**Floor-mounted six-axis arm for laser welding**

**Who needs it, and why**
- Contract welders running small fleets on brackets, frames and housings, in two shifts.
- They own the arms, service them and pay for every stopped hour.

**What it must do**
- Carry a 5 kg welding head, its centre of mass up to 100 mm off the tool axis and 120 mm ahead of the flange.
- Carry another 12 kg of customer equipment on the forearm.
- Reach 1,412 mm from the base axis to the wrist centre.
- Swing at least ±140° about the base.
- Move at 135°/s or more on the three large axes, and 300°/s or more on the three wrist axes.
- Return to a taught point within ±0.05 mm.
- Put its wrist into a 170 mm wide gap between clamps.

**What it must fit**
- Tool face: ISO 9409-1-40-4-M6.
- Floor plate: four M16 bolts on a 280 mm square.
- Our separate control cabinet: 400 V three-phase drives, 24 V and a data line.
- Air, 24 V and signals for the head, available on the forearm.

**Surroundings and upkeep**
- Weld spatter and grinding dust; IP54.
- Any drive motor changed within two hours, with hand tools and the arm still bolted down.
- An axis re-zeroed after repair without outside measuring equipment.
- Wrist bearings good for 10,000 hours.
- At most 150 kg, for the customers' small workshop cranes.

**Business**
- 400 arms a year.
- Works cost of €11,000 without the cabinet.
- We have machining, sheet metal, welding, painting and assembly in house. Regular suppliers cover forging, iron and light-metal casting, plastics, extrusions, rubber, gears, electronics and motion components.

**Design reasoning**

**Where the weight goes**

The shoulder decides this arm. I place it 180 mm ahead of the base axis and 400 mm up, with 600 mm to the elbow. The wrist centre lies 620 mm along the forearm, on a line 120 mm above the elbow. Reach is 180 + 600 + √(620² + 120²) = 1,412 mm.

For the worst static case I hold link and forearm level. My mass budget gives 13 kg for the link, 27 kg for the forearm with its drives and 6 kg for the wrist. The moments about the shoulder are:

- link at 0.30 m: 38 N m
- forearm at about 0.60 m: 159 N m
- wrist at 1.22 m: 72 N m
- welding head at 1.455 m: 71 N m
- 12 kg on the foremost pad, at 0.994 m: 117 N m

That is 457 N m, or about 470 with cables. A 1.8 kW motor of 6 N m through 121:1 gives about 580 N m at 80% efficiency, so the joint works at 81%. A counterbalance would relieve it, but it adds mass and another thing for the owner to service. I leave it out.

The three wrist motors weigh 1.4 kg each. At the wrist they would load the elbow with 4.2 × 9.81 × 0.62 = 26 N m and fill the gap between the clamps. Behind the elbow they help to balance the forearm, so they go there and drive forward through shafts.

At the elbow's worst angle, 17° down, head, wrist and front-pad load need about 131 N m of the 165 rated. The remaining 34 N m lets the forearm's own centre lie 130 mm from the axis; its true place must still be read from the model.

About the base, the stretched arm has roughly 61 kg m². The 1,000 N m peak gives 16 rad/s², before the rotor's share.

**Three large joints and the castings between them**

At a 1.635 m radius, one arcminute of play is 0.48 mm, nearly ten times the repeatability limit. That rules out ordinary planetary gearboxes. I buy two-stage cycloidal reducers with their main bearings built in: 412, 600 and 167 N m. Motors of 1.5, 1.8 and 0.75 kW drive them directly.

A forked link would straddle the elbow, but it would bury the reducer and motor between two cheeks. I choose a link on one side only, with the shoulder and elbow motors exposed on the other. The price is torsion. About 490 N beyond the elbow acts 150 mm to the side, or 74 N m. I make the link a closed, cored box. At its waist, with about 3,000 mm² enclosed and a 6 mm wall, the shear is only 2 MPa. Bending and fatigue at the core holes are still to be worked out.

Six M14 screws hold the link to the shoulder reducer. At 85 kN each and a friction of 0.12 they transmit about 2,800 N m, against a peak of 1,500. Hardened washers spread their load on the aluminium.

Column, link, forearm, fork and tilt housing are A356 sand castings in T6. An iron link with the same walls would add about 20 kg and take the arm close to 150 kg by itself. The base doesn't move, so it can be grey iron. At 400 a year and €11,000, sand patterns with machined seats beat both die-casting tools and milling from solid. They ask for draft, 1.5° on most walls, and for openings through which the cores can be held and cleaned out.

**Getting three motions into the gap**

A hollow wrist would protect the head's cables, but it needs large hollow reducers at the narrowest end. I take a solid wrist and leave two M4 threads on its neck for an external hose holder.

Three nested shafts run through the forearm. The outer tube turns a hollow 16 N m strain wave unit for axis 4. The middle tube reaches axis 5 through mitre gears, a cross shaft and a belt in one cheek. The inner rod does the same for axis 6 in the other cheek, with another mitre pair at the tilt line. Over both covers the wrist is 150 mm wide.

The head asks 49 × 0.10 = 4.9 N m of axis 6, which has 5.4. About axis 5 its lever is √(235² + 100²) = 255 mm, or 12.5 N m of 17 before the hand's own weight. Axis 4 can see the same 12.5 N m plus the hand's weight, of 16. All three motors are the same 200 W type, so the owner stocks one spare.

For axis 6 alone the rod turns at up to 6,008 rpm. Bronze bushes support it in the middle tube, and that tube in the outer one. I estimate the first whirling speed at 9,900 rpm, still to be tested.

Belts come in 5 mm steps. Between two 18-tooth pulleys 80 mm apart the way is 2 × 80 + 18 × 5 = 250 mm. A 250 mm belt on those fixed centres would take its tension from its own length error. I use 255 mm and an idler on an eccentric. The rear belts, 260 mm long, have idlers on clamped swinging arms, because their motors screw into fixed threads.

Tension matters to the bearings. The axis 5 cross shaft has room for two 608s only 8 mm apart. Under 96 N at the pulley the outer one carries 96 × 20 / 8 = 240 N. With a 3.45 kN rating that is about 15,000 hours at 3,200 rpm.

**Cables that turn with the arm**

A slip ring would allow endless turning, but the brief asks for ±140° and the contacts would wear. I lay the leads in two opposed rolling loops between pedestal and drum, in hoses of 34 and 28 mm. The larger bends to an 81 mm radius, or 2.4 diameters, which its supplier has yet to approve. Part of the drum comes off sideways to reach them.

From the column, one 42 mm conduit follows the link and enters the motor hood through a ball fitting. It also carries the head's supplies and an air tube, which end at a plate on the hood. The conduit sleeve and straps are moulded in glass-filled nylon. Their tools are the hardest to justify at this volume.

The box at the base takes the cabinet's two cables and holds the resolver board.

**Building it and undoing it**

Assembly starts at the floor: base and first reducer, column, link, then forearm. The shafts, rear belts and wrist follow. The harness is threaded down from the hood before the hood, connector box and drum cover close.

The base motor lifts out of an open well. The shoulder and elbow motors are outside, but their oil must be drained and the arm propped first, since each brake leaves with its motor. Four screws release the hood over the wrist motors, and a side window reaches their belts. Every axis has paired gauge holes for zeroing.

Polyurethane blocks stop the three large axes one degree past their limits. At full speed the stretched arm brings 220 J to the base stop, plus the rotor. I estimate that the block takes 260 J, which a stop test must confirm. The 40 J left can't cover a motor still driving: at its 1,000 N m peak, over the block's 24 mm of squeeze 171 mm from the axis, it adds 140 J. The block must grow to take at least 360 J, plus the rotor.

Shafts, pulleys and bearing housings are turned. The drum, its cover, the hatch and the belt cover are laser-cut sheet; the hood and wrist covers are cast. Motors, reducers, mitre gears, bearings, seals and connectors are bought.

**Against the brief**

- Payload, offset and forearm load: met on static rating, provided that the forearm's centre proves to lie within 130 mm of the elbow axis. The tightest is axis 6, at 91%.
- Reach: met, 1,412 mm.
- Base swing: met, ±155°.
- Speed: met by gearing, 154, 154, 228, 343, 384 and 721°/s against 135 and 300, all within the motors' speed limits. Cycle acceleration is to be tested.
- Repeatability: to be tested. Belts and mitre gears lie ahead of the 50:1 wrist reducers, which divides their play.
- Gap: met at 150 mm with the covers parallel to the clamps. Rolled by about 33°, the wrist measures some 172 mm across its covers' edges and misses the 170 mm, so it has to enter straight; whether that will do is a question for the buyer.
- Tool face, floor bolts, cabinet and forearm supplies: met, by four M6 on a 40 mm circle, M16 holes on a 280 mm square and the sockets described.
- IP54: to be tested, above all at the felt ring under the column.
- Motor change in two hours: to be tested.
- Zeroing: paired holes on all six axes, but not met until the gauges, which aren't in the model yet, are drawn and supplied with the arm.
- Wrist bearings: about 15,000 hours calculated for the axis 5 belt-side bearing from belt pull; the strain wave units' bearings must be worked out for the duty, and the complete wrist is to be tested.
- Mass: met, 127 kg of 150.
- Cost: not costed. Castings and bought parts must be quoted before release. Sand castings, one wrist motor type and the solid wrist serve it.

Besides the base stop, two weak spots remain. At the extreme shoulder and elbow angles the conduit bends to an estimated 85 and 55 mm radius, under three of its diameters, in normal work. This stays open: a longer run or narrower axis limits must bring both up to the supplier's moving radius. And the harness has no joint between box and motors, so replacing one lead means threading it through the arm. The buyer has yet to say whether it needs a plug joint.

design.py (build123d, millimetres) builds the pieces and their assembly, and ends with product, the parts list, where each made piece names the folder of its shop programs. Its other words: bodies: what moves as one, the first standing still; joins: how the copies of a body hold; joints: a tree, each at 0 in the pose drawn; couples: gears, screws, belts and cables; cables: drawn only; order: each copy with the way it comes from, and how far; show: about six seconds of the product at work; stands: false if it is held, hung or bolted down; mounted: what a wall, door or bench holds; slack: loose by nature, but captive; carries: the load of its use; yearly: how many are made in a year; spec: the ratings, loads, sizes and flows of such a product; drives: what moves each axis; tools: tool points with their payload; unit: two parts of one bought reducer or screw. Part 1 of 5:

FILE: design.py
"""Six-axis welding arm: 5 kg payload, 1412 mm reach, three-shaft in-line wrist."""
import functools
import math
from collections import namedtuple

from build123d import *


# ---- Axes
A2_AHEAD, A2_HEIGHT = 180, 400
LINK_LENGTH = 600
ELBOW_RISE, FOREARM_LENGTH = 120, 620
HAND_LENGTH = 115
POSE = {"A1": 139, "A2": -133.5, "A3": 119, "A4": 9, "A5": 86, "A6": 0}
LIMITS = {"A1": (-155, 155), "A2": (-180, 65), "A3": (-15, 158), "A4": (-350, 350), "A5": (-130, 130), "A6": (-350, 350)}

# Each link's frame: x runs along the link, y across the arm, away from the link arm's side.
BASE = Rot(0, 0, -POSE["A1"])
COLUMN = Location()
LINK = Pos(A2_AHEAD, 0, A2_HEIGHT) * Rot(0, POSE["A2"], 0)
ARM = LINK * Pos(LINK_LENGTH, 0, 0) * Rot(0, POSE["A3"], 0)
WRIST = ARM * Pos(FOREARM_LENGTH, 0, ELBOW_RISE) * Rot(POSE["A4"], 0, 0)
HAND = WRIST * Rot(0, POSE["A5"], 0)

# ---- Standards
PITCH = {3: 0.5, 4: 0.7, 5: 0.8, 6: 1, 8: 1.25, 10: 1.5, 12: 1.75, 14: 2, 16: 2}
CLEARANCE = {3: 3.4, 4: 4.5, 5: 5.5, 6: 6.6, 8: 9, 10: 11, 14: 15.5, 16: 18}
CAP_HEAD = {3: (5.5, 2.5), 4: (7, 3), 5: (8.5, 4), 6: (10, 5), 8: (13, 6), 10: (16, 8), 14: (21, 12), 16: (24, 14)}  # ISO 4762: head, key
COUNTERBORE = {3: 6.5, 4: 8, 5: 10, 6: 11, 8: 15}
DRILL_POINT = 140
LEAD_IN = 0.5  # chamfer on seats, spigots and shaft ends
SLIP = 0.04  # a spigot is this much under its bore
PRESS, DOWEL_TIGHT, BEARING_TIGHT = 0.04, 0.02, 0.011  # interference of the shaft hub, of dowels and bushes, and of bearing rings
THIN_TIGHT = 0.005  # of the thin 6802 in steel: both rings together take 0.007 out of its C3 clearance of 0.011 to 0.025
CLOCK_PIN = (3, 8)  # clocks each flange joint of the wrist, half in either piece
ARM_GAUGE, WRIST_GAUGE = 8, 4  # each axis is zeroed by a gauge's pins in two reamed holes, one on either side of the joint
DRAFT = 1.5
SLOPE = math.tan(math.radians(DRAFT))
GASKET, GASKET_GAP, THICK_GASKET, THICK_GAP = 0.5, 0.4, 1.5, 1.2  # all gaskets are squeezed by a fifth


# ---- Planes, patterns and features that the pieces share
def top(z, x=0, y=0):
    return Plane((x, y, z), (1, 0, 0), (0, 0, 1))


def under(z, x=0, y=0):
    return Plane((x, y, z), (1, 0, 0), (0, 0, -1))


def near(y, x=0, z=0):
    return Plane((x, y, z), (1, 0, 0), (0, -1, 0))


def far(y, x=0, z=0):
    return Plane((x, y, z), (1, 0, 0), (0, 1, 0))


def front(x, y=0, z=0):
    return Plane((x, y, z), (0, 1, 0), (1, 0, 0))


def rear(x, y=0, z=0):
    return Plane((x, y, z), (0, -1, 0), (-1, 0, 0))


def radial(r, angle, z):
    return Plane(Rot(0, 0, angle) * front(r, 0, z).location)


def turned(plane, angle):
    return Plane(plane.location * Rot(0, 0, angle))


def flipped(plane):
    return Plane(plane.origin, plane.x_dir, -plane.z_dir)


def polar(r, angle):
    return r * math.cos(math.radians(angle)), r * math.sin(math.radians(angle))


def bolt_circle(d, count, start=0):
    return [polar(d / 2, start + k * 360 / count) for k in range(count)]


def corners(u, v):
    return [(u, v), (-u, v), (-u, -v), (u, -v)]


def both_sides(*spots):
    return [(side * u, v) for u, v in spots for side in (1, -1)]


def mirrored(side):
    """A whole outline from its upper side."""
    return [*side, *[(u, -v, *r) for u, v, *r in side[::-1]]]


CENTRE = [(0, 0)]
# Holes go from the plane "at" down into the metal. kind: drill, flat (counterbore), tap, ream, pocket, or seat (a bored fit with a lead-in).
Holes = namedtuple("Holes", "kind at spots d depth pitch", defaults=(None,))


def pilot_drill(holes):
    """Diameter and depth of the drill that goes before a tap or reamer."""
    if holes.kind == "tap":
        pitch = holes.pitch or PITCH[holes.d]
        return round(holes.d - pitch + 0.001, 1), holes.depth + 2 * pitch
    return (round(holes.d - 0.2, 1), holes.depth + 0.55) if holes.kind == "ream" else (holes.d, holes.depth)


def half_section(points, at=Plane.XY):
    """A closed outline of (radius, height) or (radius, height, corner radius) about the plane's normal."""
    with BuildSketch(Plane(at.origin, at.x_dir, -at.y_dir)) as half:
        add(outline(points))
    return half.sketch


def outline(points, at=Plane.XY):
    """A polygon; a third number rounds its corner."""
    turning = sum(a[0] * b[1] - b[0] * a[1] for a, b in zip(points, [*points[1:], points[0]]))
    with BuildSketch(at) as shape:
        Polygon(*[p[:2] for p in (points if turning > 0 else points[::-1])], align=None)
        for p in points:
            if len(p) > 2:
                fillet(shape.vertices().sort_by_distance((*p[:2], 0))[0], p[2])
    return shape.sketch


def circles(d, at=Plane.XY, spots=CENTRE):
    with BuildSketch(at) as shape:
        with Locations(*spots):
            Circle(d / 2)
    return shape.sketch


def slab(u0, u1, v0, v1, r, at=Plane.XY):
    return outline([(u0, v0, r), (u1, v0, r), (u1, v1, r), (u0, v1, r)] if r else [(u0, v0), (u1, v0), (u1, v1), (u0, v1)], at)


def panel(u, v, r, at=Plane.XY):
    return slab(-u, u, -v, v, r, at)


def slot(length, width, at=Plane.XY):
    with BuildSketch(at) as shape:
        SlotOverall(length, width)
    return shape.sketch


def hexagon(across_flats, at):
    with BuildSketch(at) as shape:
        RegularPolygon(across_flats / 2, 6, major_radius=False)
    return shape.sketch


def spin(points, at=Plane.XY, mode=Mode.ADD):
    revolve(half_section(points, at), Axis(at.origin, at.z_dir), mode=mode)


def drawn(side_view, near_side, far_side=None, mode=Mode.ADD, draft=DRAFT):
    """Extrudes a sketch that lies in the parting y = 0 to both sides, with draft."""
    for way, depth in ((-1, near_side), (1, near_side if far_side is None else far_side)):
        if depth:
            extrude(side_view, depth, dir=(0, way, 0), taper=draft, mode=mode)


def sleeve(bore, outer, z0, z1):
    return [(bore / 2, z0), (outer / 2, z0), (outer / 2, z1), (bore / 2, z1)]


def sink(*groups):
    """Cuts groups of holes in the part being built."""
    tools = []
    for holes in groups:
        r, depth = holes.d / 2, holes.depth
        if holes.kind in ("flat", "pocket"):
            wall = [(r, 0), (r, -depth), (0, -depth)]
        elif holes.kind == "seat":
            wall = [(r + LEAD_IN, 0), (r, -LEAD_IN), (r, -depth), (0, -depth)]
        else:
            d, deep = pilot_drill(holes)
            step = [(r, -depth), (d / 2, -depth)] if d < holes.d else []
            wall = [(r, 0), *step, (d / 2, -deep), (0, -deep - d / 2 / math.tan(math.radians(DRILL_POINT / 2)))]
        tool = Solid.revolve(half_section([(0, 0), *wall]).face(), 360, Axis.Z)
        tools += [tool.moved(place) for place in places(holes)]
    add(tools, mode=Mode.SUBTRACT)


def places(holes, above=0):
    return [holes.at.location * Pos(u, v, above) for u, v in holes.spots]


def floors(holes):
    return places(holes, -holes.depth)


def pin_holes(at, *spots, tight=False):
    return Holes("ream", at, list(spots), CLOCK_PIN[0] - tight * DOWEL_TIGHT, CLOCK_PIN[1] / 2 + 0.5)


def eased(rows, x):
    """The row at x, on curves that pass through the given rows and never overshoot them."""
    rates = [[(v - u) / (b[0] - a[0]) for u, v in zip(a, b)] for a, b in zip(rows, rows[1:])]
    slopes = [rates[0], *([2 * p * q / (p + q) if p * q > 0 else 0 for p, q in zip(a, b)] for a, b in zip(rates, rates[1:])), rates[-1]]
    k = max(i for i in range(len(rows) - 1) if i == 0 or rows[i][0] <= x)
    h = rows[k + 1][0] - rows[k][0]
    t = (x - rows[k][0]) / h
    return [(1 + 2 * t) * (1 - t) ** 2 * a + t * (1 - t) ** 2 * h * p + t * t * (3 - 2 * t) * b + t * t * (t - 1) * h * q
            for a, b, p, q in zip(rows[k], rows[k + 1], slopes[k], slopes[k + 1])][1:]


def parted_section(x, half, z=0):
    """A smooth section across x from its half, (y, z) from top to bottom; both halves lean away from the parting at y = 0."""
    edges = []
    for side in (1, -1):
        points = [Vector(x, side * u, z + v) for u, v in half]
        ways = [Vector(0, side, -2 * SLOPE) * (points[1] - points[0]).length, Vector(0, -side, -2 * SLOPE) * (points[-1] - points[-2]).length]
        edges.append(Edge.make_spline(points, ways, parameters=list(range(len(points))), scale=False))
    return Face(Wire(edges))


# ---- End stops: one degree past each limit a cast dog squeezes a block of 55 Shore D polyurethane against a cast lug; the screw only keeps the block in place
Buffer = namedtuple("Buffer", "wide thick length r")  # r: from the axis to its middle
BASE_BUFFER, SHOULDER_BUFFER, ELBOW_BUFFER = Buffer(26, 26, 40, 171), Buffer(32, 20, 50, 126), Buffer(24, 20, 28, 95)  # squeezed by 60%, they take about 260, 310 and 120 J
BUFFER_SCREW, BUFFER_FLOOR, OVERRUN, DOG_HALF, DOG_TIP, LUG_TIP = 6, 5, 1, 12, -87, -105
A2_DOG, A3_DOG = -41, 153  # their angles on the link arm's back
Stop = namedtuple("Stop", "buffer centre angle way back")  # the dog's angle as it meets the buffer, its way, and the lug's back as (radius, thickness)
A2_STOPS = [Stop(SHOULDER_BUFFER, (A2_AHEAD, A2_HEIGHT), A2_DOG - limit + way * OVERRUN, way, back)
            for limit, way, back in zip(LIMITS["A2"], (1, -1), ([(142, 16), (72, 35), (46, 25), (75, 0)], [(142, 22), (72, 22), (72, 0)]))]
A3_STOPS = [Stop(ELBOW_BUFFER, (0, 0), A3_DOG + limit + way * OVERRUN, way, [(107, 17), (42, 21), (60, 0)]) for limit, way in zip(LIMITS["A3"], (-1, 1))]


def lug_plane(stop):
    """The tip of a lug: u runs along the face that the buffer bears on."""
    return Plane(turned(near(LUG_TIP, *stop.centre), stop.angle).location * Pos(0, stop.way * (DOG_HALF + stop.buffer.length)))


def add_lugs(stops):
    for stop in stops:
        extrude(outline([(stop.back[0][0], 0), *[(u, stop.way * v) for u, v in stop.back]], lug_plane(stop)), -LUG_TIP, dir=(0, 1, 0), taper=-DRAFT)


def buffer_tap(seat):
    return Holes("tap", seat, CENTRE, BUFFER_SCREW, 12.5)


def lug_taps(stops):
    seats = [Plane((stop.buffer.r, -stop.way * SLOPE * stop.buffer.thick / 2, -stop.buffer.thick / 2), (1, 0, 0), (0, -stop.way, SLOPE)) for stop in stops]
    return [buffer_tap(Plane(lug_plane(stop).location * seat.location)) for stop, seat in zip(stops, seats)]


# ---- Base
FOOT, FOOT_CORNER, FOOT_THICK, FLOOR_BOLTS = 324, 14, 20, 280
BOSS_D, BOSS_TOP = 26, 34  # the installer's M16 floor bolts bear on these bosses
DRUM_R, DRUM_SHEET, DRUM_TOP = 155, 2, 216
DRUM_SEAM, DRUM_END, DRUM_SLANT = -45, 156, 4  # the far edges of drum and cover slant, to close on the rear wall's draft
DRUM_ARC, DRUM_COVER_ARC = (DRUM_SEAM, DRUM_END + DRUM_SLANT), (-DRUM_END - DRUM_SLANT, DRUM_SEAM - 0.3)  # the cover slides out between two bosses and opens the A1 harness and drain
KERB_TOP, KERB_INNER = 36, 140  # the ring that the drum is screwed to
PEDESTAL_R, PEDESTAL_TOP, SUMP_FLOOR = 99, 175, 138
WALL_INNER, WALL_OUTER, WALL_HALF, WALL_TOP, WALL_DRAFT = -142, -164, 72, 186, 1.2  # rear wall
HORN_HALF, HORN_END, HORN_UNDER = 16, -186, 188  # the A1 buffers bear on this horn
WALL_SLOPE = math.tan(math.radians(WALL_DRAFT))
CREST = [(WALL_INNER - WALL_TOP * WALL_SLOPE, 60), (-152, 60), (-157, 40), (-157, HORN_HALF), (HORN_END, HORN_HALF)]  # closes the drum up to the column
BOX_HALF, BOX_WALL, BOX_BACK = 95, 5, WALL_OUTER - GASKET_GAP
LID_TOP, LID_FOOT, LID_THICK = (-246, 185), (-300, 66), 8
BOX_SIDE = [(BOX_BACK, 24), (BOX_BACK, LID_TOP[1]), LID_TOP, LID_FOOT, (-294, 46, 20), (-256, 24, 20)]
LID_LEAN = math.degrees(math.atan2(LID_TOP[0] - LID_FOOT[0], LID_TOP[1] - LID_FOOT[1]))
LID_HALF = math.dist(LID_TOP, LID_FOOT) / 2
LID = Plane(Pos((LID_TOP[0] + LID_FOOT[0]) / 2, 0, (LID_TOP[1] + LID_FOOT[1]) / 2) * Rot(0, LID_LEAN, 0) * rear(0).location)

# ---- Column
RIM_R, RIM_UNDER, RIM_TOP = 164, 218, 234
COLLAR_R, COLLAR_TOP, WELL_R, WELL_FLOOR = 95, 430, 82, 270
COLLAR_SWEEP = (-80, 526, 190)  # centre and radius of the collar's top edge
BARREL_R, JOINT_FACE = 103, -100  # both barrels end at this y, facing the link arm
NECK_NEAR, A2_MOTOR_FACE, A2_PAD_R = -84, 14, 75
NECK_ANGLES = (-55, 150)  # where its straight sides leave the shoulder
TOWER_TOP, PORT_FACE = 323, 320
PORT_DIP = 15  # the conduit leaves the tower downward, and passes under the link arm at A2 = -180
CONDUIT_FACE = Plane(Pos(-124, -24, PORT_FACE - 3) * Rot(PORT_DIP, 0, 0))
TOWER = [(-157, -20, 30), (-141, -62, 16), (-60, -52), (-60, 50), (-146, 50, 16), (-157, 18, 30), (-158, 0, 100)]
GAUGE_LUG_TOP, SHOULDER_LUG_TOP, EYE_PAD_TOP = RIM_UNDER + 24, A2_HEIGHT + 133, RIM_UNDER + 30
GAUGE_LUG_END, SHOULDER_LUG_FACE, A2_GAUGE_R = -195, -82, 121
A1_DOG, A1_DOG_UNDER = [(167, 13), (190.5, 23.5)], 190  # its flanks lie flat on the buffers


@functools.cache
def column_skin():
    with BuildPart() as skin:
        spin([(0, RIM_UNDER), (RIM_R, RIM_UNDER), (RIM_R, RIM_TOP, 4), (COLLAR_R + 3, RIM_TOP + 12, 40), (COLLAR_R - 3, 560), (0, 560)], Plane(Rot(0, 0, 90)))
        with BuildPart() as tower:
            extrude(outline(TOWER, top(RIM_UNDER + 4)), TOWER_TOP - RIM_UNDER - 4, taper=DRAFT)
            for way in (1, -1):
                split(bisect_by=Plane((0, 0, TOWER_TOP), z_dir=(0, way * SLOPE, -1)))
            split(bisect_by=flipped(CONDUIT_FACE.offset(2)))
            fillet(tower.edges().filter_by(Axis.X, reverse=True).filter_by_position(Axis.Z, PORT_FACE - 20, TOWER_TOP) + tower.edges().filter_by(Axis.X).group_by(Axis.Y)[-2], 4)
        fillet(skin.edges(Select.NEW), 6)
        with BuildPart(mode=Mode.PRIVATE) as neck:
            with BuildSketch(near(0)) as side_view:
                with BuildLine():
                    chin, crown = [Vector(A2_AHEAD, A2_HEIGHT) + polar(BARREL_R + 7, a) for a in NECK_ANGLES]
                    toe, heel = chin + polar(152, NECK_ANGLES[0] - 90), crown + polar(130, NECK_ANGLES[1] + 90)
                    Polyline(crown, heel, (heel.X, toe.Y), toe, chin)
                    ThreePointArc(chin, (A2_AHEAD, A2_HEIGHT + BARREL_R + 7), crown)
                make_face()
            drawn(side_view.sketch, -NECK_NEAR, A2_MOTOR_FACE - 2)
            fillet(neck.faces().sort_by(Axis.Y)[0].edges(), 14)
            fillet(neck.faces().sort_by(Axis.Y)[-1].edges(), 6)
        joined = skin.part + neck.part
        add(joined.fillet(8, new_edges(skin.part, neck.part, combined=joined)), mode=Mode.REPLACE)
        for side in (near, far):  # the collar's edge sweeps up to the shoulder
            r = COLLAR_SWEEP[2]
            spin([(0, 0), (r, 0), (r + 120 * SLOPE, 120), (0, 120)], side(0, *COLLAR_SWEEP[:2]), Mode.SUBTRACT)
        extrude(slab(60, 120, -70, 0, 0, far(A2_MOTOR_FACE - 2, 0, COLLAR_TOP)), 60, taper=-DRAFT, mode=Mode.SUBTRACT)  # and ends blunt behind it
        barrel = [(A2_PAD_R, -A2_MOTOR_FACE), (A2_PAD_R + 1, 1 - A2_MOTOR_FACE), (BARREL_R + 7.5, 1 - A2_MOTOR_FACE, 6), (BARREL_R + 8, 0), (BARREL_R + 6, 75, 60), (BARREL_R - 1, -JOINT_FACE)]
        spin([(0, -A2_MOTOR_FACE), *barrel, (0, -JOINT_FACE)], near(0, A2_AHEAD, A2_HEIGHT))
        drawn(slab(GAUGE_LUG_END, -150, RIM_UNDER - 4, GAUGE_LUG_TOP, 3, near(0)), 31)  # gauge lug
        split(bisect_by=Plane((GAUGE_LUG_END, 0, 0), z_dir=(*polar(1, -16), 0)))
        drawn(slab(132, 192, RIM_UNDER - 4, RIM_UNDER + 27, 3, near(0)), 25)  # stop lug
        drawn(slab(A2_AHEAD - 45, A2_AHEAD + 13, A2_HEIGHT + 88, SHOULDER_LUG_TOP, 6, near(0)), -SHOULDER_LUG_FACE, 0)  # for the A2 gauge and an eyebolt
        drawn(slab(-20, 20, RIM_UNDER + 4, EYE_PAD_TOP + 4, 6, near(0)), 0, 152)  # for an eyebolt
        add_lugs(A2_STOPS)
        split(bisect_by=top(RIM_UNDER))
    return skin.part


# ---- Link arm
LINK_BACK, HUB_FACE = -108, JOINT_FACE - 1
SHOULDER_R, ELBOW_R = 102, 73
LINK_VAULT, LINK_RIDGE, LINK_FACE = -136, -141, -186  # the middle is bowed out, so that the service plate's outlets pass behind it; the ridge is the parting
LINK_SIDE = [(-110, LINK_BACK), (146, LINK_BACK), (280, LINK_VAULT, 150), (464, LINK_VAULT, 20), (498, LINK_BACK), (680, LINK_BACK),  # the back
             (680, -156), (535, -156, 200), (425, LINK_FACE, 200), (150, LINK_FACE, 600), (-110, -165)]
LINK_ROUND, VAULT_ROUND, RIM_ROUND = 14, 4.5, 3
LINK_ROWS = [(0, SHOULDER_R, 0), (40, 99, 1), (70, 95, 11), (100, 91, 19), (125, 87, 12), (155, 84, 1), (200, 80, 0), (300, 72, 0), (400, 66, 0), (480, 65, 0), (545, 70, 0), (LINK_LENGTH, ELBOW_R, 0)]  # x, half width, stop lug
SHOULDER_FLOOR, ELBOW_FLOOR = -132, -125
DISHES = [(0, SHOULDER_FLOOR, 63), (LINK_LENGTH, ELBOW_FLOOR, 50)]  # round the hub screws: x, floor, radius
TROUGH_FLOOR, TROUGH_HALF, TROUGH_END, TROUGH_RAMP, TROUGH_FLARE = -168, 39, 412, 6, 14
TROUGH_MOUTH = [(15, -144), (60, -144, 30), (126, TROUGH_FLOOR, 20)]  # its floor climbs out of the shoulder's dish


def link_plan(y, wall=0):
    inset = wall + abs(y - LINK_RIDGE) * SLOPE
    with BuildSketch(near(y)) as plan:
        with BuildLine():
            upper = [(x, half - inset) for x, half, _ in LINK_ROWS]
            lower = [(x, inset - half - lug) for x, half, lug in LINK_ROWS[::-1]]
            Spline(upper, tangents=[(1, 0), (1, 0)])
            ThreePointArc(upper[-1], (LINK_LENGTH + ELBOW_R - inset, 0), lower[0])
            Spline(lower, tangents=[(-1, 0), (-1, 0)])
            ThreePointArc(lower[-1], (inset - SHOULDER_R, 0), upper[0])
        make_face()
    return plan.sketch


def add_dish(x, floor, r):
    spin([(0, 0), (r, 0, 7), (r + 8, 57), (0, 57)], near(floor, x))


@functools.cache
def link_skin():
    with BuildPart() as skin:
        loft([link_plan(y) for y in (HUB_FACE, LINK_RIDGE, LINK_FACE - 1)], ruled=True)
        extrude(outline(LINK_SIDE), 2 * SHOULDER_R, both=True, mode=Mode.INTERSECT)
        rims = skin.edges().filter_by(Axis.Z, reverse=True)
        fillet(rims.filter_by_position(Axis.Y, LINK_FACE - 1, LINK_RIDGE - 1), LINK_ROUND)
        rims = skin.edges().filter_by(Axis.Z, reverse=True).filter_by_position(Axis.X, LINK_SIDE[1][0], LINK_SIDE[4][0])
        fillet(rims.filter_by_position(Axis.Y, LINK_VAULT - 1, LINK_BACK - 1), VAULT_ROUND)
        for x, r in ((0, SHOULDER_R), (LINK_LENGTH, ELBOW_R)):  # hubs
            spin([(0, 0), (r - 3, 0), (r - 2, HUB_FACE - LINK_BACK), (0, HUB_FACE - LINK_BACK)], near(HUB_FACE, x))
        with BuildPart(mode=Mode.SUBTRACT) as hollows:
            (start, deep), end = TROUGH_MOUTH[0], TROUGH_END + 90
            half = TROUGH_HALF - (deep - TROUGH_FLOOR) * math.tan(math.radians(TROUGH_FLARE))
            extrude(outline(mirrored([(start, 50), (100, half, 120), (end, half)]), near(deep)), deep - LINK_FACE + 2, taper=-TROUGH_FLARE)
            run_out = [(TROUGH_END, TROUGH_FLOOR, 60), (end, TROUGH_FLOOR - (end - TROUGH_END) * math.tan(math.radians(TROUGH_RAMP)))]
            extrude(outline([*TROUGH_MOUTH, *run_out, (end, LINK_FACE - 2), (start, LINK_FACE - 2)]), SHOULDER_R, both=True, mode=Mode.INTERSECT)
            fillet(hollows.edges().filter_by(Axis.Z, reverse=True).filter_by_position(Axis.X, start + 1, end - 1).filter_by_position(Axis.Y, LINK_FACE, 0), 4)
            for dish in DISHES:
                add_dish(*dish)
        fillet(skin.edges(Select.NEW), RIM_ROUND)
        for x, angle, b in ((0, A2_DOG, SHOULDER_BUFFER), (LINK_LENGTH, A3_DOG, ELBOW_BUFFER)):
            extrude(slab(b.r - b.wide / 2, b.r + b.wide / 2, -DOG_HALF, DOG_HALF, 2, turned(far(LINK_BACK, x), -angle)), DOG_TIP - LINK_BACK, taper=DRAFT)
    return skin.part


# ---- Forearm and hood
SEAM_FRONT, PLATE_THICK = -78, 8
SEAM_REAR = SEAM_FRONT - PLATE_THICK
SEAM = (78, 69, 18, 182)  # half width above and below the waist, bottom, top
WAIST = 90
TUBE_END, NECK_END, RING_END, NECK_R = 432, 465, 478, 53
FOREARM_ROWS = [(SEAM_FRONT, 58, 1, 1), (-50, 58, 0.95, 0.72), (-15, 58, 0.76, 0.3), (40, 58, 0.42, 0.14), (110, 57.5, 0.1, 0.04), (200, 56.5, 0, 0), (TUBE_END, NECK_R, 0, 0)]  # x, radius, share of the seam's shape above and below
BELLY_ANGLE = 70
FOREARM_WALL = 7
ELBOW_BARREL_R, A3_MOTOR_FACE = 78, 5
PADS = [(-52, 193), (165, 184), (394, 182)]  # x and top of the pads for extra loads
PAD_SIZE = (34, 44)
ELBOW_LUG_FACE, A3_GAUGE = -70, (-7, -89)
EAR_LENGTH, EAR_HALF, EAR_STUMP = 18, 5, ELBOW_RISE - NECK_R - 1  # a flat under the wrist end, where a clamping ear is milled off
BELT_PORT, BELT_COVER, BELT_WINDOW = far(80, -42, 100), (27, 38), (56, 36)  # the rear belts are put on, seen and tried through it
HOOD_MOUTH, HOOD_KNEE, HOOD_END, HOOD_TAIL = SEAM_REAR - THICK_GAP, -168, -268, 78
HOOD_TAPER, HOOD_WALL, HOOD_ROUND = 2, 4, 12


def seam_outline(upper, lower, bottom, crown, at, inset=0):
    side = [(lower - inset, bottom + inset + lower * SLOPE, 16 - inset), (upper - inset, max(WAIST, bottom + 30), 60), (upper - inset, crown - inset - upper * SLOPE, 28 - inset)]
    return outline([(0, bottom + inset, 300), *side, (0, crown - inset, 300), *[(-u, v, r) for u, v, r in side[::-1]]], at)


@functools.cache
def seam_rays(count=24):
    """Angle and distance from the A4 line to the seam, from top to bottom."""
    rim = seam_outline(*SEAM, top(0, 0, -ELBOW_RISE)).face()
    return [(a, rim.intersect(Edge.make_line((0, 0), polar(200, a))).edges()[0].length) for a in (90 - k * 180 / count for k in range(count + 1))]


def forearm_section(x, wall=0):
    r, above, below = eased(FOREARM_ROWS, x)
    half = []
    for angle, reach in seam_rays():
        down = math.sin(math.pi / 2 * min(1, max(0, -angle / BELLY_ANGLE))) ** 2
        half.append(polar(r + (reach - r) * (above + (below - above) * down) - wall, angle))
    return parted_section(x, half, ELBOW_RISE)


def forearm_sections(wall=0, count=18):
    return [forearm_section(SEAM_FRONT + (TUBE_END - SEAM_FRONT) * k / (count - 1), wall) for k in range(count)]


@functools.cache
def forearm_skin():
    with BuildPart() as skin:
        loft(forearm_sections())
        with BuildPart() as gusset:
            extrude(outline([(20, -70), (72, -66, 60), (232, 100), (20, 100)], near(1)), 35, taper=4)
            fillet(gusset.faces().sort_by(Axis.Y)[0].edges(), 8)
        fillet(skin.edges(Select.NEW).filter_by_position(Axis.Y, -50, 0.9), 8)
        spin([(0, -A3_MOTOR_FACE - 3), (ELBOW_BARREL_R + 2, -A3_MOTOR_FACE - 3), (ELBOW_BARREL_R + 2.5, 0), (ELBOW_BARREL_R, -JOINT_FACE), (0, -JOINT_FACE)], near(0))
        for x, height in PADS:
            with BuildPart():
                drawn(slab(x - PAD_SIZE[0] / 2, x + PAD_SIZE[0] / 2, 160, height + 3, 0, near(0)), PAD_SIZE[1] / 2)
                split(bisect_by=under(height))
        drawn(slab(-20, 6, -100, -60, 4, near(0)), -ELBOW_LUG_FACE, 0)  # gauge lug
        drawn(slab(TUBE_END - EAR_LENGTH, TUBE_END, EAR_STUMP, EAR_STUMP + 4, 0, near(0)), EAR_HALF, draft=0)
        extrude(panel(BELT_COVER[0] + 2, BELT_COVER[1] + 2, 8, BELT_PORT), 60, dir=(0, -1, 0), taper=-DRAFT)
        split(bisect_by=front(SEAM_FRONT))
    return skin.part


def hood_section(x, wall=0):
    drop = (HOOD_MOUTH - x) * math.tan(math.radians(HOOD_TAPER))
    rise = max(0, (HOOD_KNEE - x) / (HOOD_KNEE - HOOD_END)) * (HOOD_TAIL - SEAM[2])
    return seam_outline(SEAM[0] - drop, SEAM[1] - drop / 2, SEAM[2] + drop / 2 + rise, SEAM[3] - 1.5 * drop, front(x), wall)


@functools.cache
def hood_skin():
    with BuildPart() as skin:
        loft([hood_section(x) for x in (HOOD_MOUTH, HOOD_KNEE, HOOD_END)], ruled=True)
        fillet(skin.faces().sort_by(Axis.X)[0].edges(), HOOD_ROUND)
    return skin.part


# ---- Wrist
CROSS = -80  # the cross shafts lie this far behind the wrist centre
FORK_BACK, FORK_HALF, FORK_R, FORK_GAP = RING_END - FOREARM_LENGTH, 54, 58, 32
FORK_ROWS = [(FORK_BACK, NECK_R, 2), (-130, 53.5, 2), (-112, 58, 2.3), (-95, 60, 2.6), (-70, 60, 2.6)]  # x, half height, fullness
COVER_R, COVER_HIGH, COVER_ROUND, COVER_WALL, COVER_SCREW_R = 55, 20.5, 16, 3.5, 48
BRIDGE_TIP, BRIDGE_ANGLE = -39.5, 45


def oval(r, at):
    with BuildSketch(at) as shape:
        with Locations((CROSS / 2, 0)):
            SlotCenterToCenter(-CROSS, 2 * r)
    return shape.sketch


def fork_section(x):
    height, n = eased(FORK_ROWS, x)
    round_half = [polar(1, 90 - k * 15) for k in range(13)]
    return parted_section(x, [(NECK_R * u / (k := (abs(u) ** n + abs(v) ** n) ** (1 / n)), height * v / k) for u, v in round_half])


@functools.cache
def fork_skin():
    with BuildPart() as skin:
        loft([fork_section(FORK_BACK + 9 * k) for k in range(8)])
        for side in (near, far):
            extrude(oval(FORK_R, side(0)), FORK_HALF, taper=3)
    return skin.part


def fork_gap(reach=80):
    """The side view of the room that the hand swings in."""
    back = BRIDGE_TIP - reach / math.tan(math.radians(BRIDGE_ANGLE))
    return outline([(reach, -reach), (reach, reach), (back, reach), (BRIDGE_TIP, 0, 12), (back, -reach)], near(0))


@functools.cache
def wrist_cover_skin():
    with BuildPart() as skin:
        extrude(oval(COVER_R, Plane.XY), COVER_HIGH, taper=12)
        fillet(skin.faces().sort_by(Axis.Z)[-1].edges(), COVER_ROUND)
    return skin.part


# ---- Standard parts
def make_cap_screw(d, length):
    head, key = CAP_HEAD[d]
    with BuildPart() as screw:
        spin([(0, -length), (d / 2 - 0.4, -length), (d / 2, 0.4 - length), (d / 2, 0), (head / 2, 0), (head / 2, 0.9 * d), (head / 2 - 0.1 * d, d), (0, d)])
        extrude(hexagon(key, top(d)), -0.55 * d, mode=Mode.SUBTRACT)
    return screw.part


def make_button_screw(d, length):
    with BuildPart() as screw:
        spin([(0, -length), (d / 2 - 0.4, -length), (d / 2, 0.4 - length), (d / 2, 0), (0.95 * d, 0), (0.95 * d, 0.1 * d), (0.75 * d, 0.36 * d), (0.42 * d, 0.55 * d), (0, 0.55 * d)])
        extrude(hexagon(0.6 * d, top(0.55 * d)), -0.35 * d, mode=Mode.SUBTRACT)
    return screw.part


def make_set_screw(d, length):
    with BuildPart() as screw:
        spin([(0, -length), (d / 2 - 0.4, -length), (d / 2, 0.4 - length), (d / 2, 0), (0, 0)])
        extrude(hexagon(d / 2, top(0)), -length / 2, mode=Mode.SUBTRACT)
    return screw.part


def make_dowel(d, length):
    with BuildPart() as pin:
        extrude(circles(d), length)
        chamfer(pin.edges().filter_by(GeomType.CIRCLE), d / 10)
    return pin.part


# A diamond pin clocks a piece that a pilot or a round pin has placed. Its nose bears on two lands, and gives 0.06 toward the pilot and away from it
DIAMOND_PLAY, DIAMOND_LAND, DIAMOND_WIDTH = 0.02, 1 / 6, 0.8  # land and width as shares of the diameter


def make_diamond_pin(d, length, nose):
    """The nose stands on z = 0; the pin is set with its x on the line to the pilot."""
    r, lands, edge = d / 2, (d - DIAMOND_PLAY) / 2, d / 10
    with BuildPart() as pin:
        spin([(0, 0), (lands - edge, 0), (lands, edge), (lands, nose), (r, nose + edge), (r, length - edge), (r - edge, length), (0, length)])
        for way in (1, -1):
            extrude(outline([(way * DIAMOND_WIDTH * r, 0), *mirrored([(way * DIAMOND_LAND * r, r), (way * d, r)])]), nose + edge, mode=Mode.SUBTRACT)
    return pin.part


GEAR_WASHER, SEALING_RING, LOCK_WASHER = (3.2, 9, 0.8), (5.2, 7.5, 1), (5.1, 9.2, 1.2)
MOTOR_WASHER = (4.3, 8, 0.5)  # ISO 7092; it carries an M4 head over the 5.5 hole of a 60 flange
HUB_WASHERS = [(15, 24, 2.5), (15, 28, 2.5), (10.5, 20, 2)]  # 300 HV; at 60, 85 and 43 kN a screw they press on the castings with under 230 MPa


def make_washer(bore, outer, thick):
    with BuildPart() as washer:
        spin(sleeve(bore, outer, 0, thick))
    return washer.part


BEARINGS = {"688": (8, 16, 5), "608": (8, 22, 7), "6001": (12, 28, 8), "6802": (15, 24, 5), "6805": (25, 37, 7), "6810": (50, 65, 7), "6902": (15, 28, 7)}  # all sealed on both sides, 2RS
Key = namedtuple("Key", "width length sunk")  # DIN 6885 A, square
SMALL_KEY, LARGE_KEY = Key(2, 8, 1.2), Key(3, 10, 1.8)
KEY_PLAY = 0.2


def make_bearing_inner(name):
    bore, outer, width = BEARINGS[name]
    with BuildPart() as ring:
        spin(sleeve(bore, bore + 0.32 * (outer - bore), 0, width))
    return ring.part


def make_bearing_outer(name):
    bore, outer, width = BEARINGS[name]
    with BuildPart() as ring:
        spin(sleeve(bore + 0.32 * (outer - bore) + 0.4, outer, 0, width))
        chamfer(ring.edges().filter_by(GeomType.CIRCLE).group_by(SortBy.RADIUS)[-1], 0.3)
        for face in (under(0), top(width)):  # the seals stand back
            extrude(circles(bore + 0.8 * (outer - bore), face), -0.2, mode=Mode.SUBTRACT)
    return ring.part


def make_lip_seal(bore, outer, width):
    r, h = bore / 2, (outer - bore) / 2
    section = [(0.93, 0), (1, 0.1), (1, 0.9), (0.93, 1), (0.72, 1), (0.72, 0.28), (0.3, 0.28), (0.33, 0.95), (0.2, 0.95), (0, 0.72), (0.17, 0.28), (0.17, 0)]
    with BuildPart() as seal:
        spin([(r + a * h, b * width) for a, b in section])
    return seal.part


def make_o_ring(bore, cord):
    with BuildPart() as ring:
        Torus((bore + cord) / 2, cord / 2)
    return ring.part


def key_plane(d, z, key):
    """The floor of a keyway on the +x side of a shaft along z."""
    return Plane((d / 2 - key.sunk, 0, z), (0, 0, 1), (1, 0, 0))


def key_outline(key, at=Plane.XY):
    return slot(key.length, key.width, at)


def keyway_top(d, key):
    return d / 2 - key.sunk + key.width + KEY_PLAY


def hub_keyway(d, key, z0, z1):
    extrude(slab(0, keyway_top(d, key), -key.width / 2, key.width / 2, 0, top(z0)), z1 - z0, mode=Mode.SUBTRACT)


def make_key(key):
    with BuildPart() as bar:
        extrude(key_outline(key), key.width)
    return bar.part


# ---- Servo motors: flange face on z = 0, shaft toward +z, sockets toward -x, on the wrist motors toward -z
Servo = namedtuple("Servo", "square pilot circle screw flange stator brake length shaft reach key socket")
MAIN_SERVO = Servo(110, 95, 130, 8, 12, 168, 218, 256, 19, 40, Key(6, 28, 3.5), 23)
SHOULDER_SERVO = MAIN_SERVO._replace(stator=188, brake=238, length=276)
ELBOW_SERVO = Servo(80, 70, 90, 6, 8, 90, 122, 150, 14, 30, Key(5, 20, 3), 17)
WRIST_SERVO = Servo(60, 50, 70, 4, 6, 55, 76, 96, 11, 38, Key(4, 32, 2.5), 17)
PILOT_HEIGHT, SOCKET_HEIGHT, SHAFT_THREAD, SIGNAL_SOCKET, BRAKE_SOCKET, A1_SIGNAL_SOCKET = 3, 8, 5, 12, 20, 22
Socket = namedtuple("Socket", "part at d")


def servo_screws(m):
    return bolt_circle(m.circle, 4, 45)


def servo_section(m, z, scallops=True):
    with BuildSketch(top(z)) as shape:
        Rectangle(m.square, m.square)
        Circle(m.circle / 2 + (-1 if scallops else m.screw + 1), mode=Mode.INTERSECT)
        with Locations(*servo_screws(m)):
            Circle((COUNTERBORE[m.screw] + 1 if scallops else max(CLEARANCE[m.screw], 5.5)) / 2, mode=Mode.SUBTRACT)
    return shape.sketch


def servo_sockets(m):
    """Where power, brake and resolver plug in; no two sockets of a motor have the same thread. The smaller motors' brakes share the power socket."""
    if m is WRIST_SERVO:
        return {"power": Socket("resolver", under(-m.length, -9, 7), m.socket), "resolver": Socket("resolver", under(-m.length, 12, 6), SIGNAL_SOCKET)}
    signal = A1_SIGNAL_SOCKET if m is MAIN_SERVO else SIGNAL_SOCKET
    sockets = {"power": Socket("stator", rear(-m.square / 2, 0, -0.45 * m.length), m.socket), "resolver": Socket("resolver", rear(7 - m.square / 2, 0, -(m.brake + m.length) / 2), signal)}
    return sockets | ({} if m is ELBOW_SERVO else {"brake": Socket("brake", rear(-m.square / 2, 14, 26 - m.brake), BRAKE_SOCKET)})


def sockets_on(m, part):
    return [socket for socket in servo_sockets(m).values() if socket.part == part]


def add_sockets(m, part):
    for _, at, d in sockets_on(m, part):
        spin([(0, -4), (d / 2, -4), (d / 2, SOCKET_HEIGHT), (d / 2 - 1.5, SOCKET_HEIGHT), (d / 2 - 1.5, 2), (0, 2)], at)


def make_servo_stator(m):
    with BuildPart() as case:
        extrude(servo_section(m, 0, False), -m.flange)
        extrude(servo_section(m, -m.flange), m.flange - m.stator)
        spin([(0, 0), (m.pilot / 2 - SLIP / 2, 0), (m.pilot / 2 - SLIP / 2, PILOT_HEIGHT - LEAD_IN), (m.pilot / 2 - LEAD_IN, PILOT_HEIGHT), (0, PILOT_HEIGHT)])
        with BuildSketch(top(-2.5 * m.flange)):  # cooling flutes
            with PolarLocations(m.square / 2, 3, -90, 270), GridLocations(1, m.square / 8, 1, 5):
                Rectangle(m.square / 30, m.square / 20)
        extrude(amount=3.5 * m.flange - m.stator, mode=Mode.SUBTRACT)
        spin([(0, 4), (m.shaft / 2 + 2.05, 4), (m.shaft / 2 + 2.05, -m.flange - 4), (0.4 * m.square, -m.flange - 4), (0.4 * m.square, -2.5 * m.flange),
              (m.square / 4 + 0.5, -2.5 * m.flange), (m.square / 4 + 0.5, -m.stator), (0, -m.stator)], mode=Mode.SUBTRACT)
        add_sockets(m, "stator")
        if m is MAIN_SERVO:
            sink(STATOR_BRACKET_TAPS)
    return case.part


def make_servo_brake(m):
    with BuildPart() as brake:
        extrude(servo_section(m, -m.stator), m.stator - m.brake)
        extrude(circles(m.shaft + 0.1), -m.length, mode=Mode.SUBTRACT)
        extrude(circles(0.7 * m.square + 2, top(-m.stator - 7.7)), -4.6, mode=Mode.SUBTRACT)  # the disc runs here
        if m.square == MAIN_SERVO.square:  # heads of the tie screws
            extrude(circles(6, under(-m.brake), corners(25, 50)), 2.5, taper=10)
        add_sockets(m, "brake")
    return brake.part


def make_servo_resolver(m):
    with BuildPart() as cap:
        spin([(m.square / 6 + 0.5, -m.brake), (m.square / 2 - 7, -m.brake), (m.square / 2 - 7, -m.length, 3), (0, -m.length), (0, 9 - m.length), (m.square / 6 + 0.5, 9 - m.length)])
        add_sockets(m, "resolver")
        if m is MAIN_SERVO:
            sink(CAP_BRACKET_TAPS)
    return cap.part


def shaft_tap(m):
    return Holes("tap", top(m.reach), CENTRE, SHAFT_THREAD, 12)


def make_servo_rotor(m):
    r, pack, disc = m.shaft / 2, m.square / 4, -m.stator - 8
    with BuildPart() as rotor:
        spin([(0, m.reach), (r - LEAD_IN, m.reach), (r, m.reach - LEAD_IN), (r, 2), (r + 2, 2), (r + 2, -2.5 * m.flange), (pack, -2.5 * m.flange), (pack, 4 - m.stator), (r, 4 - m.stator),
              (r, disc), (0.35 * m.square, disc), (0.35 * m.square, disc - 4), (r, disc - 4), (r, -m.brake - 2), (m.square / 6, -m.brake - 2), (m.square / 6, 11 - m.length), (0, 11 - m.length)])
        extrude(key_outline(m.key, key_plane(m.shaft, m.reach - m.key.length / 2 - 2, m.key)), m.key.width)
        if m is not WRIST_SERVO:
            sink(shaft_tap(m))
    return rotor.part


STATOR_BRACKET_TAPS = Holes("tap", rear(-MAIN_SERVO.square / 2, -24), [(0, -100), (0, -140)], 4, 7)
CAP_BRACKET_TAPS = Holes("tap", under(-MAIN_SERVO.length, 0, 22), [(-20, 0), (-6, 0)], 4, 7)


def make_motor_plug(d, length, spur=False):
    """An angled plug on a socket of thread d; its lead leaves along +x. The spur is a second, blanked outlet."""
    r, elbow = d / 2 + 2.5, length - d / 2 - 1
    with BuildPart() as plug:
        waist = [(r, 0.3 * length), (r - 2, 0.32 * length), (r - 2, 0.42 * length), (r, 0.44 * length), (r, 0.58 * length), (r - 3, 0.62 * length), (r - 3, 0.7 * length), (r, 0.74 * length)] if length > 60 else []
        spin([(d / 2, 1), (r, 1), *waist, (r, length, r / 2), (0, length), (0, SOCKET_HEIGHT), (d / 2, SOCKET_HEIGHT)])
        extrude(hexagon(0.72 * d, front(0, 0, elbow)), r + 3)
        if spur:
            spin([(0, 0), (6, 0), (6, 20), (8, 20), (8, 27, 1), (0, 27)], Plane(Rot(0, 0, 105) * Pos(8, 0, elbow - 8) * Rot(0, 32, 0)))
    return plug.part


def plug_outlet(d, length):
    return front(d / 2 + 5.5, 0, length - d / 2 - 1).location


# ---- Two-stage cycloidal reducers: output face on z = 0, body below
Cycloid = namedtuple("Cycloid", "output body flange nose shoulder seat tail length circle screw hub_screw hub_spots pin crank ratio")
MAIN_GEAR = Cycloid(135, 160, 190, 8, 24, 48, 66, 76, 175, 8, 14, [*corners(28, 39), (0, 39), (0, -39)], (-48, 0), 40, 120)
SHOULDER_GEAR = MAIN_GEAR._replace(shoulder=19, seat=53, hub_spots=[*corners(28, 39), (0, 42), (0, -42)])  # the next size has wider discs within the same flange
ELBOW_GEAR = Cycloid(105, 124, 145, 6, 20, 40, 56, 65, 135, 6, 10, [*corners(22, 32), (0, 36), (0, -36)], (-37, 0), 32, 104)
CASE_SCREWS, GEAR_BORE, INPUT_HUB, INPUT_TEETH = 16, 36, 30, 24
INPUT_SEAL, O_RING_CORD = (INPUT_HUB, 47, 7), 2


def case_screws(g):
    return bolt_circle(g.circle, CASE_SCREWS, 180 / CASE_SCREWS)


def carrier_taps(g):
    return Holes("tap", top(0), g.hub_spots, g.hub_screw, g.hub_screw + 8)


def main_bearing_rows(g):
    return [(-g.shoulder, 10 - g.shoulder), (-g.seat - 10, -g.seat)]


def o_ring_grooves(g):
    """Middle radius and height of the rings on the case's spigot and in the output's face, inside its screws."""
    return (g.body / 2 - 0.5, -g.seat - 6), (GEAR_BORE / 2 + 6, -0.5)


def make_cycloid_case(g):
    r, bore = g.body / 2 - SLIP / 2, g.output / 2 + 0.5
    with BuildPart() as case:
        spin([(bore, -g.nose), (r, -g.nose), (r, -g.shoulder), (g.flange / 2, -g.shoulder), (g.flange / 2, -g.seat), (r, -g.seat), (r, 1 - g.tail), (r - 1, -g.tail), (bore, -g.tail)])
        for row in main_bearing_rows(g):
            spin(sleeve(g.output, g.output + 8, *row), mode=Mode.SUBTRACT)
        groove_r, z = o_ring_grooves(g)[0]
        spin(sleeve(2 * groove_r - O_RING_CORD, g.body, z - 1.4, z + 1.4), mode=Mode.SUBTRACT)
        extrude(circles(CLEARANCE[g.screw], top(0), case_screws(g)), -g.seat, mode=Mode.SUBTRACT)
    return case.part


def make_cycloid_bearings(g):
    with BuildPart() as rows:
        for row in main_bearing_rows(g):
            spin(sleeve(g.output - 8, g.output + 8, *row))
    return rows.part


def pillars(g, z, play=0):
    u, v = g.hub_spots[0]
    with BuildSketch(top(z)) as shape:
        with Locations((0, v + 1), (0, -v - 1)):
            SlotCenterToCenter(2 * u, g.hub_screw + 10 + 2 * play)
    return shape.sketch

def make_cycloid_carrier(g):
    r = g.output / 2 - SLIP / 2
    with BuildPart() as carrier:
        spin([(GEAR_BORE / 2, 0), (r - LEAD_IN, 0), (r, -LEAD_IN), (r, -g.shoulder), (GEAR_BORE / 2, -g.shoulder)])
        extrude(pillars(g, -g.shoulder), g.shoulder - g.seat)
        spin(sleeve(GEAR_BORE, 2 * r, -g.tail, -g.seat))
        for z0, z1 in main_bearing_rows(g):
            spin(sleeve(g.output - 8.1, g.output, z0 - 0.05, z1 + 0.05), mode=Mode.SUBTRACT)
        groove_r, z = o_ring_grooves(g)[1]
        spin(sleeve(2 * groove_r - 2.8, 2 * groove_r + 2.8, z - O_RING_CORD / 2, 0), mode=Mode.SUBTRACT)
        extrude(circles(16, top(-15), bolt_circle(2 * g.crank, 2)), -g.length, mode=Mode.SUBTRACT)
        sink(carrier_taps(g), Holes("flat", top(0), [g.pin], HUB_PIN[0], HUB_PIN_IN))
    return carrier.part


def make_cycloid_discs(g):
    cranks, thick = bolt_circle(2 * g.crank, 2), (g.seat - g.shoulder) / 2 - 1
    with BuildPart() as works:
        for throw, z in ((1, -g.shoulder - 0.5), (-1, thick + 0.5 - g.seat)):
            extrude(circles(g.output - 2, top(z, throw)), -thick)
        extrude(pillars(g, 0, 1), -g.length, mode=Mode.SUBTRACT)
        extrude(circles(GEAR_BORE), -g.length, mode=Mode.SUBTRACT)
        extrude(circles(16, top(-15), cranks), 15 - g.length)
        extrude(circles(2 * g.crank - INPUT_TEETH - 0.6, top(-g.length), cranks), g.length - g.tail - 1)
    return works.part


def make_input_gear(m, reach):
    """Keyed on the motor's shaft; z = 0 is the motor's flange face."""
    hub_end, r = min(m.reach + 8, reach - 11), INPUT_TEETH / 2
    with BuildPart() as gear:
        spin([(m.shaft / 2, 5), (INPUT_HUB / 2, 5), (INPUT_HUB / 2, hub_end - 3), (r, hub_end), (r, reach - LEAD_IN), (r - LEAD_IN, reach), (5, reach), (5, m.reach + 6),
              (CLEARANCE[SHAFT_THREAD] / 2, m.reach + 6), (CLEARANCE[SHAFT_THREAD] / 2, m.reach), (m.shaft / 2, m.reach)])
        hub_keyway(m.shaft, m.key, 0, m.reach - 1.5)
    return gear.part


HUB_PIN, HUB_PIN_IN = (6, 28), 10

# ---- Strain wave units: output face on z = 0
WAVE_RATIO = 50
A4_BODY, A4_FLANGE, A4_OUTPUT, A4_SEAT, A4_INPUT_END, A4_INPUT = 64, 84, 54, -20, -55.5, 32
A4_CASE_SPOTS = bolt_circle(74, 12, 15)
A4_OUTPUT_TAPS = Holes("tap", top(0), bolt_circle(40, 12, 15), 3, 6)
A4_INPUT_TAPS = Holes("tap", under(A4_INPUT_END), bolt_circle(25.5, 6), 3, 4.5)
A5_BODY, A5_FLANGE, A5_SEAT, A5_END, A5_SPIGOT = 66, 82, 18, 24, 12
PULLEY_NOSE = 12  # of the wrist pulleys, and of the shoulder that one of them bears on; it leaves 0.9 over the keyway
A5_CASE_SPOTS = bolt_circle(74, 8)
A5_OUTPUT_TAPS = Holes("tap", under(0), bolt_circle(22, 6, 30), 4, 6.5)
A6_BODY, A6_SEAT, A6_PILOT = 54, -25, 10
A6_CASE_SEATS = Holes("flat", top(-1), bolt_circle(45, 6, 30), 6, 5)
A6_OUTPUT_TAPS = Holes("tap", top(0), bolt_circle(17, 6), 3, 7)
A4_CLOCK, A5_CLOCK, A6_CLOCK = (20, 0), (20, 0), (14, 0)


def make_a4_gear_case():
    r = A4_BODY / 2 - SLIP / 2
    with BuildPart() as case:
        spin([(27.05, -3.5), (r, -3.5), (r, A4_SEAT + 7), (A4_FLANGE / 2, A4_SEAT + 7), (A4_FLANGE / 2, A4_SEAT), (r, A4_SEAT), (r, -47.5), (r - 1, -48.5), (12.05, -48.5), (12.05, -42), (21.7, -42),
              (21.7, -34), (23, -34), (23, -18), (27.05, -18), (27.05, -13.1), (29.6, -10.5), (27.05, -7.9)])
        extrude(circles(3.5, top(0), A4_CASE_SPOTS), A4_SEAT, mode=Mode.SUBTRACT)
    return case.part


def make_a4_gear_output():
    r = A4_OUTPUT / 2 - SLIP / 2
    with BuildPart() as output:  # with its row of crossed rollers and the flexspline
        spin([(12.05, 0), (r - LEAD_IN, 0), (r, -LEAD_IN), (r, -8), (29.5, -10.5), (r, -13), (r, -17.7), (21.6, -17.7), (21.6, -41), (20.8, -41), (20.8, -17.7), (12.05, -17.7)])
        sink(A4_OUTPUT_TAPS, pin_holes(top(0), A4_CLOCK))
    return output.part


def make_a4_gear_input():
    with BuildPart() as shaft:
        spin([(9.5, -1), (12, -1), (12, -34.5), (20.6, -34.5), (20.6, -41), (12, -41), (12, -49), (A4_INPUT / 2 - SLIP / 2, -49), (A4_INPUT / 2 - SLIP / 2, A4_INPUT_END), (9.5, A4_INPUT_END)])
        sink(A4_INPUT_TAPS)
    return shaft.part


def make_a5_gear_case():
    r, bore = A5_BODY / 2 - SLIP / 2, PULLEY_NOSE / 2 + 0.05
    with BuildPart() as case:
        spin([(25.45, 1), (r - 1, 1), (r, 2), (r, A5_SEAT), (A5_FLANGE / 2, A5_SEAT), (A5_FLANGE / 2, A5_END), (bore, A5_END), (bore, 19.5), (25.45, 19.5), (25.45, 7.6), (28, 5), (25.45, 2.4)])
        extrude(circles(3.5, top(A5_SEAT), A5_CASE_SPOTS), A5_END, mode=Mode.SUBTRACT)
    return case.part


def make_a5_gear_output():
    r = A5_SPIGOT / 2 - SLIP / 2
    with BuildPart() as output:
        spin([(0, -3), (r - LEAD_IN, -3), (r, LEAD_IN - 3), (r, 0), (25.4, 0), (25.4, 2.5), (27.9, 5), (25.4, 7.5), (25.4, 19), (24.6, 19), (24.6, 10), (0, 10)])
        sink(A5_OUTPUT_TAPS, pin_holes(under(0), A5_CLOCK))
    return output.part


def make_a5_gear_input():
    end = SHAFT_END - HAND_HALF
    with BuildPart() as shaft:
        spin([(0, 12), (24.4, 12), (24.4, 19), (PULLEY_NOSE / 2, 19), (PULLEY_NOSE / 2, A5_END), (4, A5_END), (4, end - LEAD_IN), (4 - LEAD_IN, end), (0, end)])
        extrude(key_outline(SMALL_KEY, key_plane(8, PULLEY_KEY - HAND_HALF, SMALL_KEY)), SMALL_KEY.width)
        sink(SHAFT_END_TAP._replace(at=top(end)))
    return shaft.part


def make_a6_gear_case():
    r = BEARINGS["6001"][1] / 2 - SLIP / 2
    with BuildPart() as case:
        spin([(17.85, -1), (A6_BODY / 2 - 1, -1), (A6_BODY / 2, -2), (A6_BODY / 2, A6_SEAT), (r, A6_SEAT), (r, A6_SEAT - 2.5), (r - LEAD_IN, A6_SEAT - 3), (11.5, A6_SEAT - 3),
              (11.5, A6_SEAT + 1), (17.85, A6_SEAT + 1), (17.85, -7.1), (19.2, -5), (17.85, -2.9)])
        sink(A6_CASE_SEATS, A6_CASE_SEATS._replace(d=3.4, depth=30))
    return case.part


def make_a6_gear_output():
    with BuildPart() as output:
        spin([(0, -3), (A6_PILOT / 2, -3), (A6_PILOT / 2, 0), (17.8, 0), (17.8, -3), (19.1, -5), (17.8, -7), (17.8, -23.5), (17, -23.5), (17, -10), (0, -10)])
        sink(A6_OUTPUT_TAPS, pin_holes(top(0), A6_CLOCK))
    return output.part


def make_a6_gear_input():
    with BuildPart() as generator:
        spin([(4, -23.5), (16.8, -23.5), (16.8, -17), (7.5, -17), (7.5, -10.1), (4, -10.1)])
        hub_keyway(8, SMALL_KEY, A6_SEAT, 0)
    return generator.part


# ---- Ground mitre gears, bored and keywayed by their supplier: the pitch cone's apex at the origin, the hub toward +z
Mitre = namedtuple("Mitre", "module teeth face hub back bore key")
LARGE_MITRE = Mitre(1.5, 28, 7, 26, 38, 15, LARGE_KEY)
SMALL_MITRE = Mitre(1.25, 18, 4.5, 14, 19.5, 8, SMALL_KEY)
MITRE_BACKLASH, SHIM = 0.02, 0.2  # the shim behind each gear is chosen to set the mesh
LARGE_SHIM, SMALL_SHIM = (LARGE_MITRE.bore, 21, SHIM), (SMALL_MITRE.bore, 14, SHIM)
MITRE_SET_TAP = Holes("tap", rear(-LARGE_MITRE.hub / 2, 0, 31), CENTRE, 3, 6.5)


def mitre_point(g, height, share=1):
    """(radius, z) of a point so far above the pitch cone, on the back cone or a share of the way to it."""
    return tuple(share * (g.module * g.teeth / 2 + way * height / math.sqrt(2)) for way in (1, -1))


def mitre_toe(g):
    return 1 - g.face * math.sqrt(2) / (g.module * g.teeth)


def mitre_web(g):
    return mitre_point(g, -2 * g.module, mitre_toe(g))


def make_mitre_gear(g):
    cone = g.module * g.teeth / math.sqrt(2)
    toe, base = mitre_toe(g), cone * math.cos(math.radians(20))
    involute = lambda r: math.tan(a := math.acos(min(1, base / r))) - a
    flank = []
    for height in (-1.25, -0.6, 0, 0.55, 1.1):
        half = (math.pi * g.module / 2 + MITRE_BACKLASH) / (2 * cone) + involute(cone + height * g.module) - involute(cone)
        r, z = mitre_point(g, height * g.module)
        flank.append(polar(r / z, math.degrees(half * math.sqrt(2))))
    gap = flank + [(u, -v) for u, v in flank[::-1]]
    with BuildPart() as tooth_gap:
        loft([outline([(u * z, v * z) for u, v in gap], top(z)) for z in (0.35 * cone, 0.9 * cone)], ruled=True)
    heel, web = mitre_point(g, -2 * g.module), mitre_web(g)
    with BuildPart() as gear:
        spin([(g.bore / 2, web[1]), web, mitre_point(g, g.module, toe), mitre_point(g, g.module), heel, (g.hub / 2, heel[1]), (g.hub / 2, g.back - 1),
              (g.bore / 2 + 1.25, g.back - 1), (g.bore / 2 + 1.25, g.back - SHIM), (g.bore / 2, g.back - SHIM)])
        with PolarLocations(0, g.teeth):
            add(tooth_gap.part, mode=Mode.SUBTRACT)
        seat = SMALL_MITRE.back + BEARINGS["688"][2] if g is LARGE_MITRE else 0
        hub_keyway(g.bore, g.key, seat + 1, g.back)
        if seat:  # for the inner shaft's bearing
            extrude(circles(BEARINGS["688"][1] - BEARING_TIGHT), seat, mode=Mode.SUBTRACT)
            sink(MITRE_SET_TAP)
    return gear.part


# ---- Toothed belts, HTD 5M
BELT_PITCH, BELT_WIDTH, BELT_LAND, BELT_BACK = 5, 9, 0.57, 1.15
BELT_TOOTH = [(1.45, 0), (1.3, 1.0), (0.6, 1.9)]
SMALL_PULLEY, LARGE_PULLEY, REAR_BELT, WRIST_BELT = 18, 28, 52, 51


def pitch_radius(teeth):
    return teeth * BELT_PITCH / (2 * math.pi)


def belt_wraps(wheels):
    """A belt's way, clockwise round wheels of (centre, pitch radius); an idler on its back has a negative radius. Each wrap ends at an angle, in a straight run."""
    wraps = []
    for (centre, r), (ahead, next_r) in zip(wheels, [*wheels[1:], wheels[0]]):
        way = ahead - centre
        lean = math.acos((r - next_r) / way.length)
        wraps.append((centre, r, math.degrees(math.atan2(way.Y, way.X) + lean), way.length * math.sin(lean)))
    return wraps


def wrap_angle(r, enter, leave):
    return (enter - leave) % math.copysign(360, r)


def belt_point(s, height, wraps):
    """The point s along a belt, from behind the small pulley."""
    enter = 180
    for centre, r, leave, run in [*wraps, wraps[0]]:
        wrap = r * math.radians(wrap_angle(r, enter, leave))
        if s < wrap + run:
            return centre + polar(r + height, enter - math.degrees(min(s, wrap) / r)) + polar(max(0, s - wrap), leave - 90)
        s, enter = s - wrap - run, leave


def make_belt(count, teeth, span, *idlers):
    """The small pulley is at the origin, the other at x = span."""
    wraps = belt_wraps([(Vector(0, 0), pitch_radius(SMALL_PULLEY)), (Vector(span, 0), pitch_radius(teeth)), *[(centre, -BEARINGS["6902"][1] / 2 - BELT_BACK) for centre in idlers]])
    tooth = [(-u, v) for u, v in BELT_TOOTH] + BELT_TOOTH[::-1]
    teeth_side = outline([tuple(belt_point(k * BELT_PITCH + u, 0.05 - BELT_LAND - v, wraps))[:2] for k in range(count) for u, v in tooth])
    arcs = [[centre + polar(r + BELT_BACK, angle) for angle in (enter, enter - wrap_angle(r, enter, leave) / 2, leave)]
            for (centre, r, leave, _), (_, _, enter, _) in zip(wraps, [wraps[-1], *wraps])]
    with BuildPart() as belt:
        with BuildSketch():
            with BuildLine():
                for arc, before in zip(arcs, [arcs[-1], *arcs]):
                    Line(before[-1], arc[0])
                    ThreePointArc(*arc)
            make_face()
            add(teeth_side, mode=Mode.SUBTRACT)
        extrude(amount=BELT_WIDTH / 2, both=True)
    return belt.part


# ---- Fittings: the panel's face on z = 0, the thread below it
CONDUIT, FITTING_THREAD, FITTING_BORE, FITTING_STUD, ELBOW_HEIGHT, ELBOW_REACH = 42, 36, 31, 13, 28, 24
BALL_R, BALL_HEIGHT, BALL_MOUTH, BALL_SWING = 26, 18, 13, 20  # the gland's ball lets the conduit lean 20 degrees every way
SOCKET_TOP, PLUG_LENGTH, LUG, STANDOFF_STUD = 15, 62, 0.8, 4
LEAD_THREAD, LEAD_STUD, TOOL_THREAD, TOOL_STUD, AIR_THREAD, AIR_STUD, AIR_TUBE = 32, 10, 22, 20, 14, 19, 6


def make_conduit_elbow():
    with BuildPart() as elbow:
        spin([(0, -FITTING_STUD), (FITTING_THREAD / 2, -FITTING_STUD), (FITTING_THREAD / 2, 0), (22, 0), (22, 16), (0, 16)])
        spin([(0, -26), (26.5, -26, 26), (26.5, 12), (24.5, 14), (24.5, ELBOW_REACH), (0, ELBOW_REACH)], front(0, 0, ELBOW_HEIGHT))
        spin([(0, -20), (CONDUIT / 2 + 0.5, -20, 19), (CONDUIT / 2 + 0.5, ELBOW_REACH), (0, ELBOW_REACH)], front(0, 0, ELBOW_HEIGHT), Mode.SUBTRACT)
        extrude(circles(FITTING_BORE, top(-FITTING_STUD)), FITTING_STUD + ELBOW_HEIGHT - 4, mode=Mode.SUBTRACT)
    return elbow.part
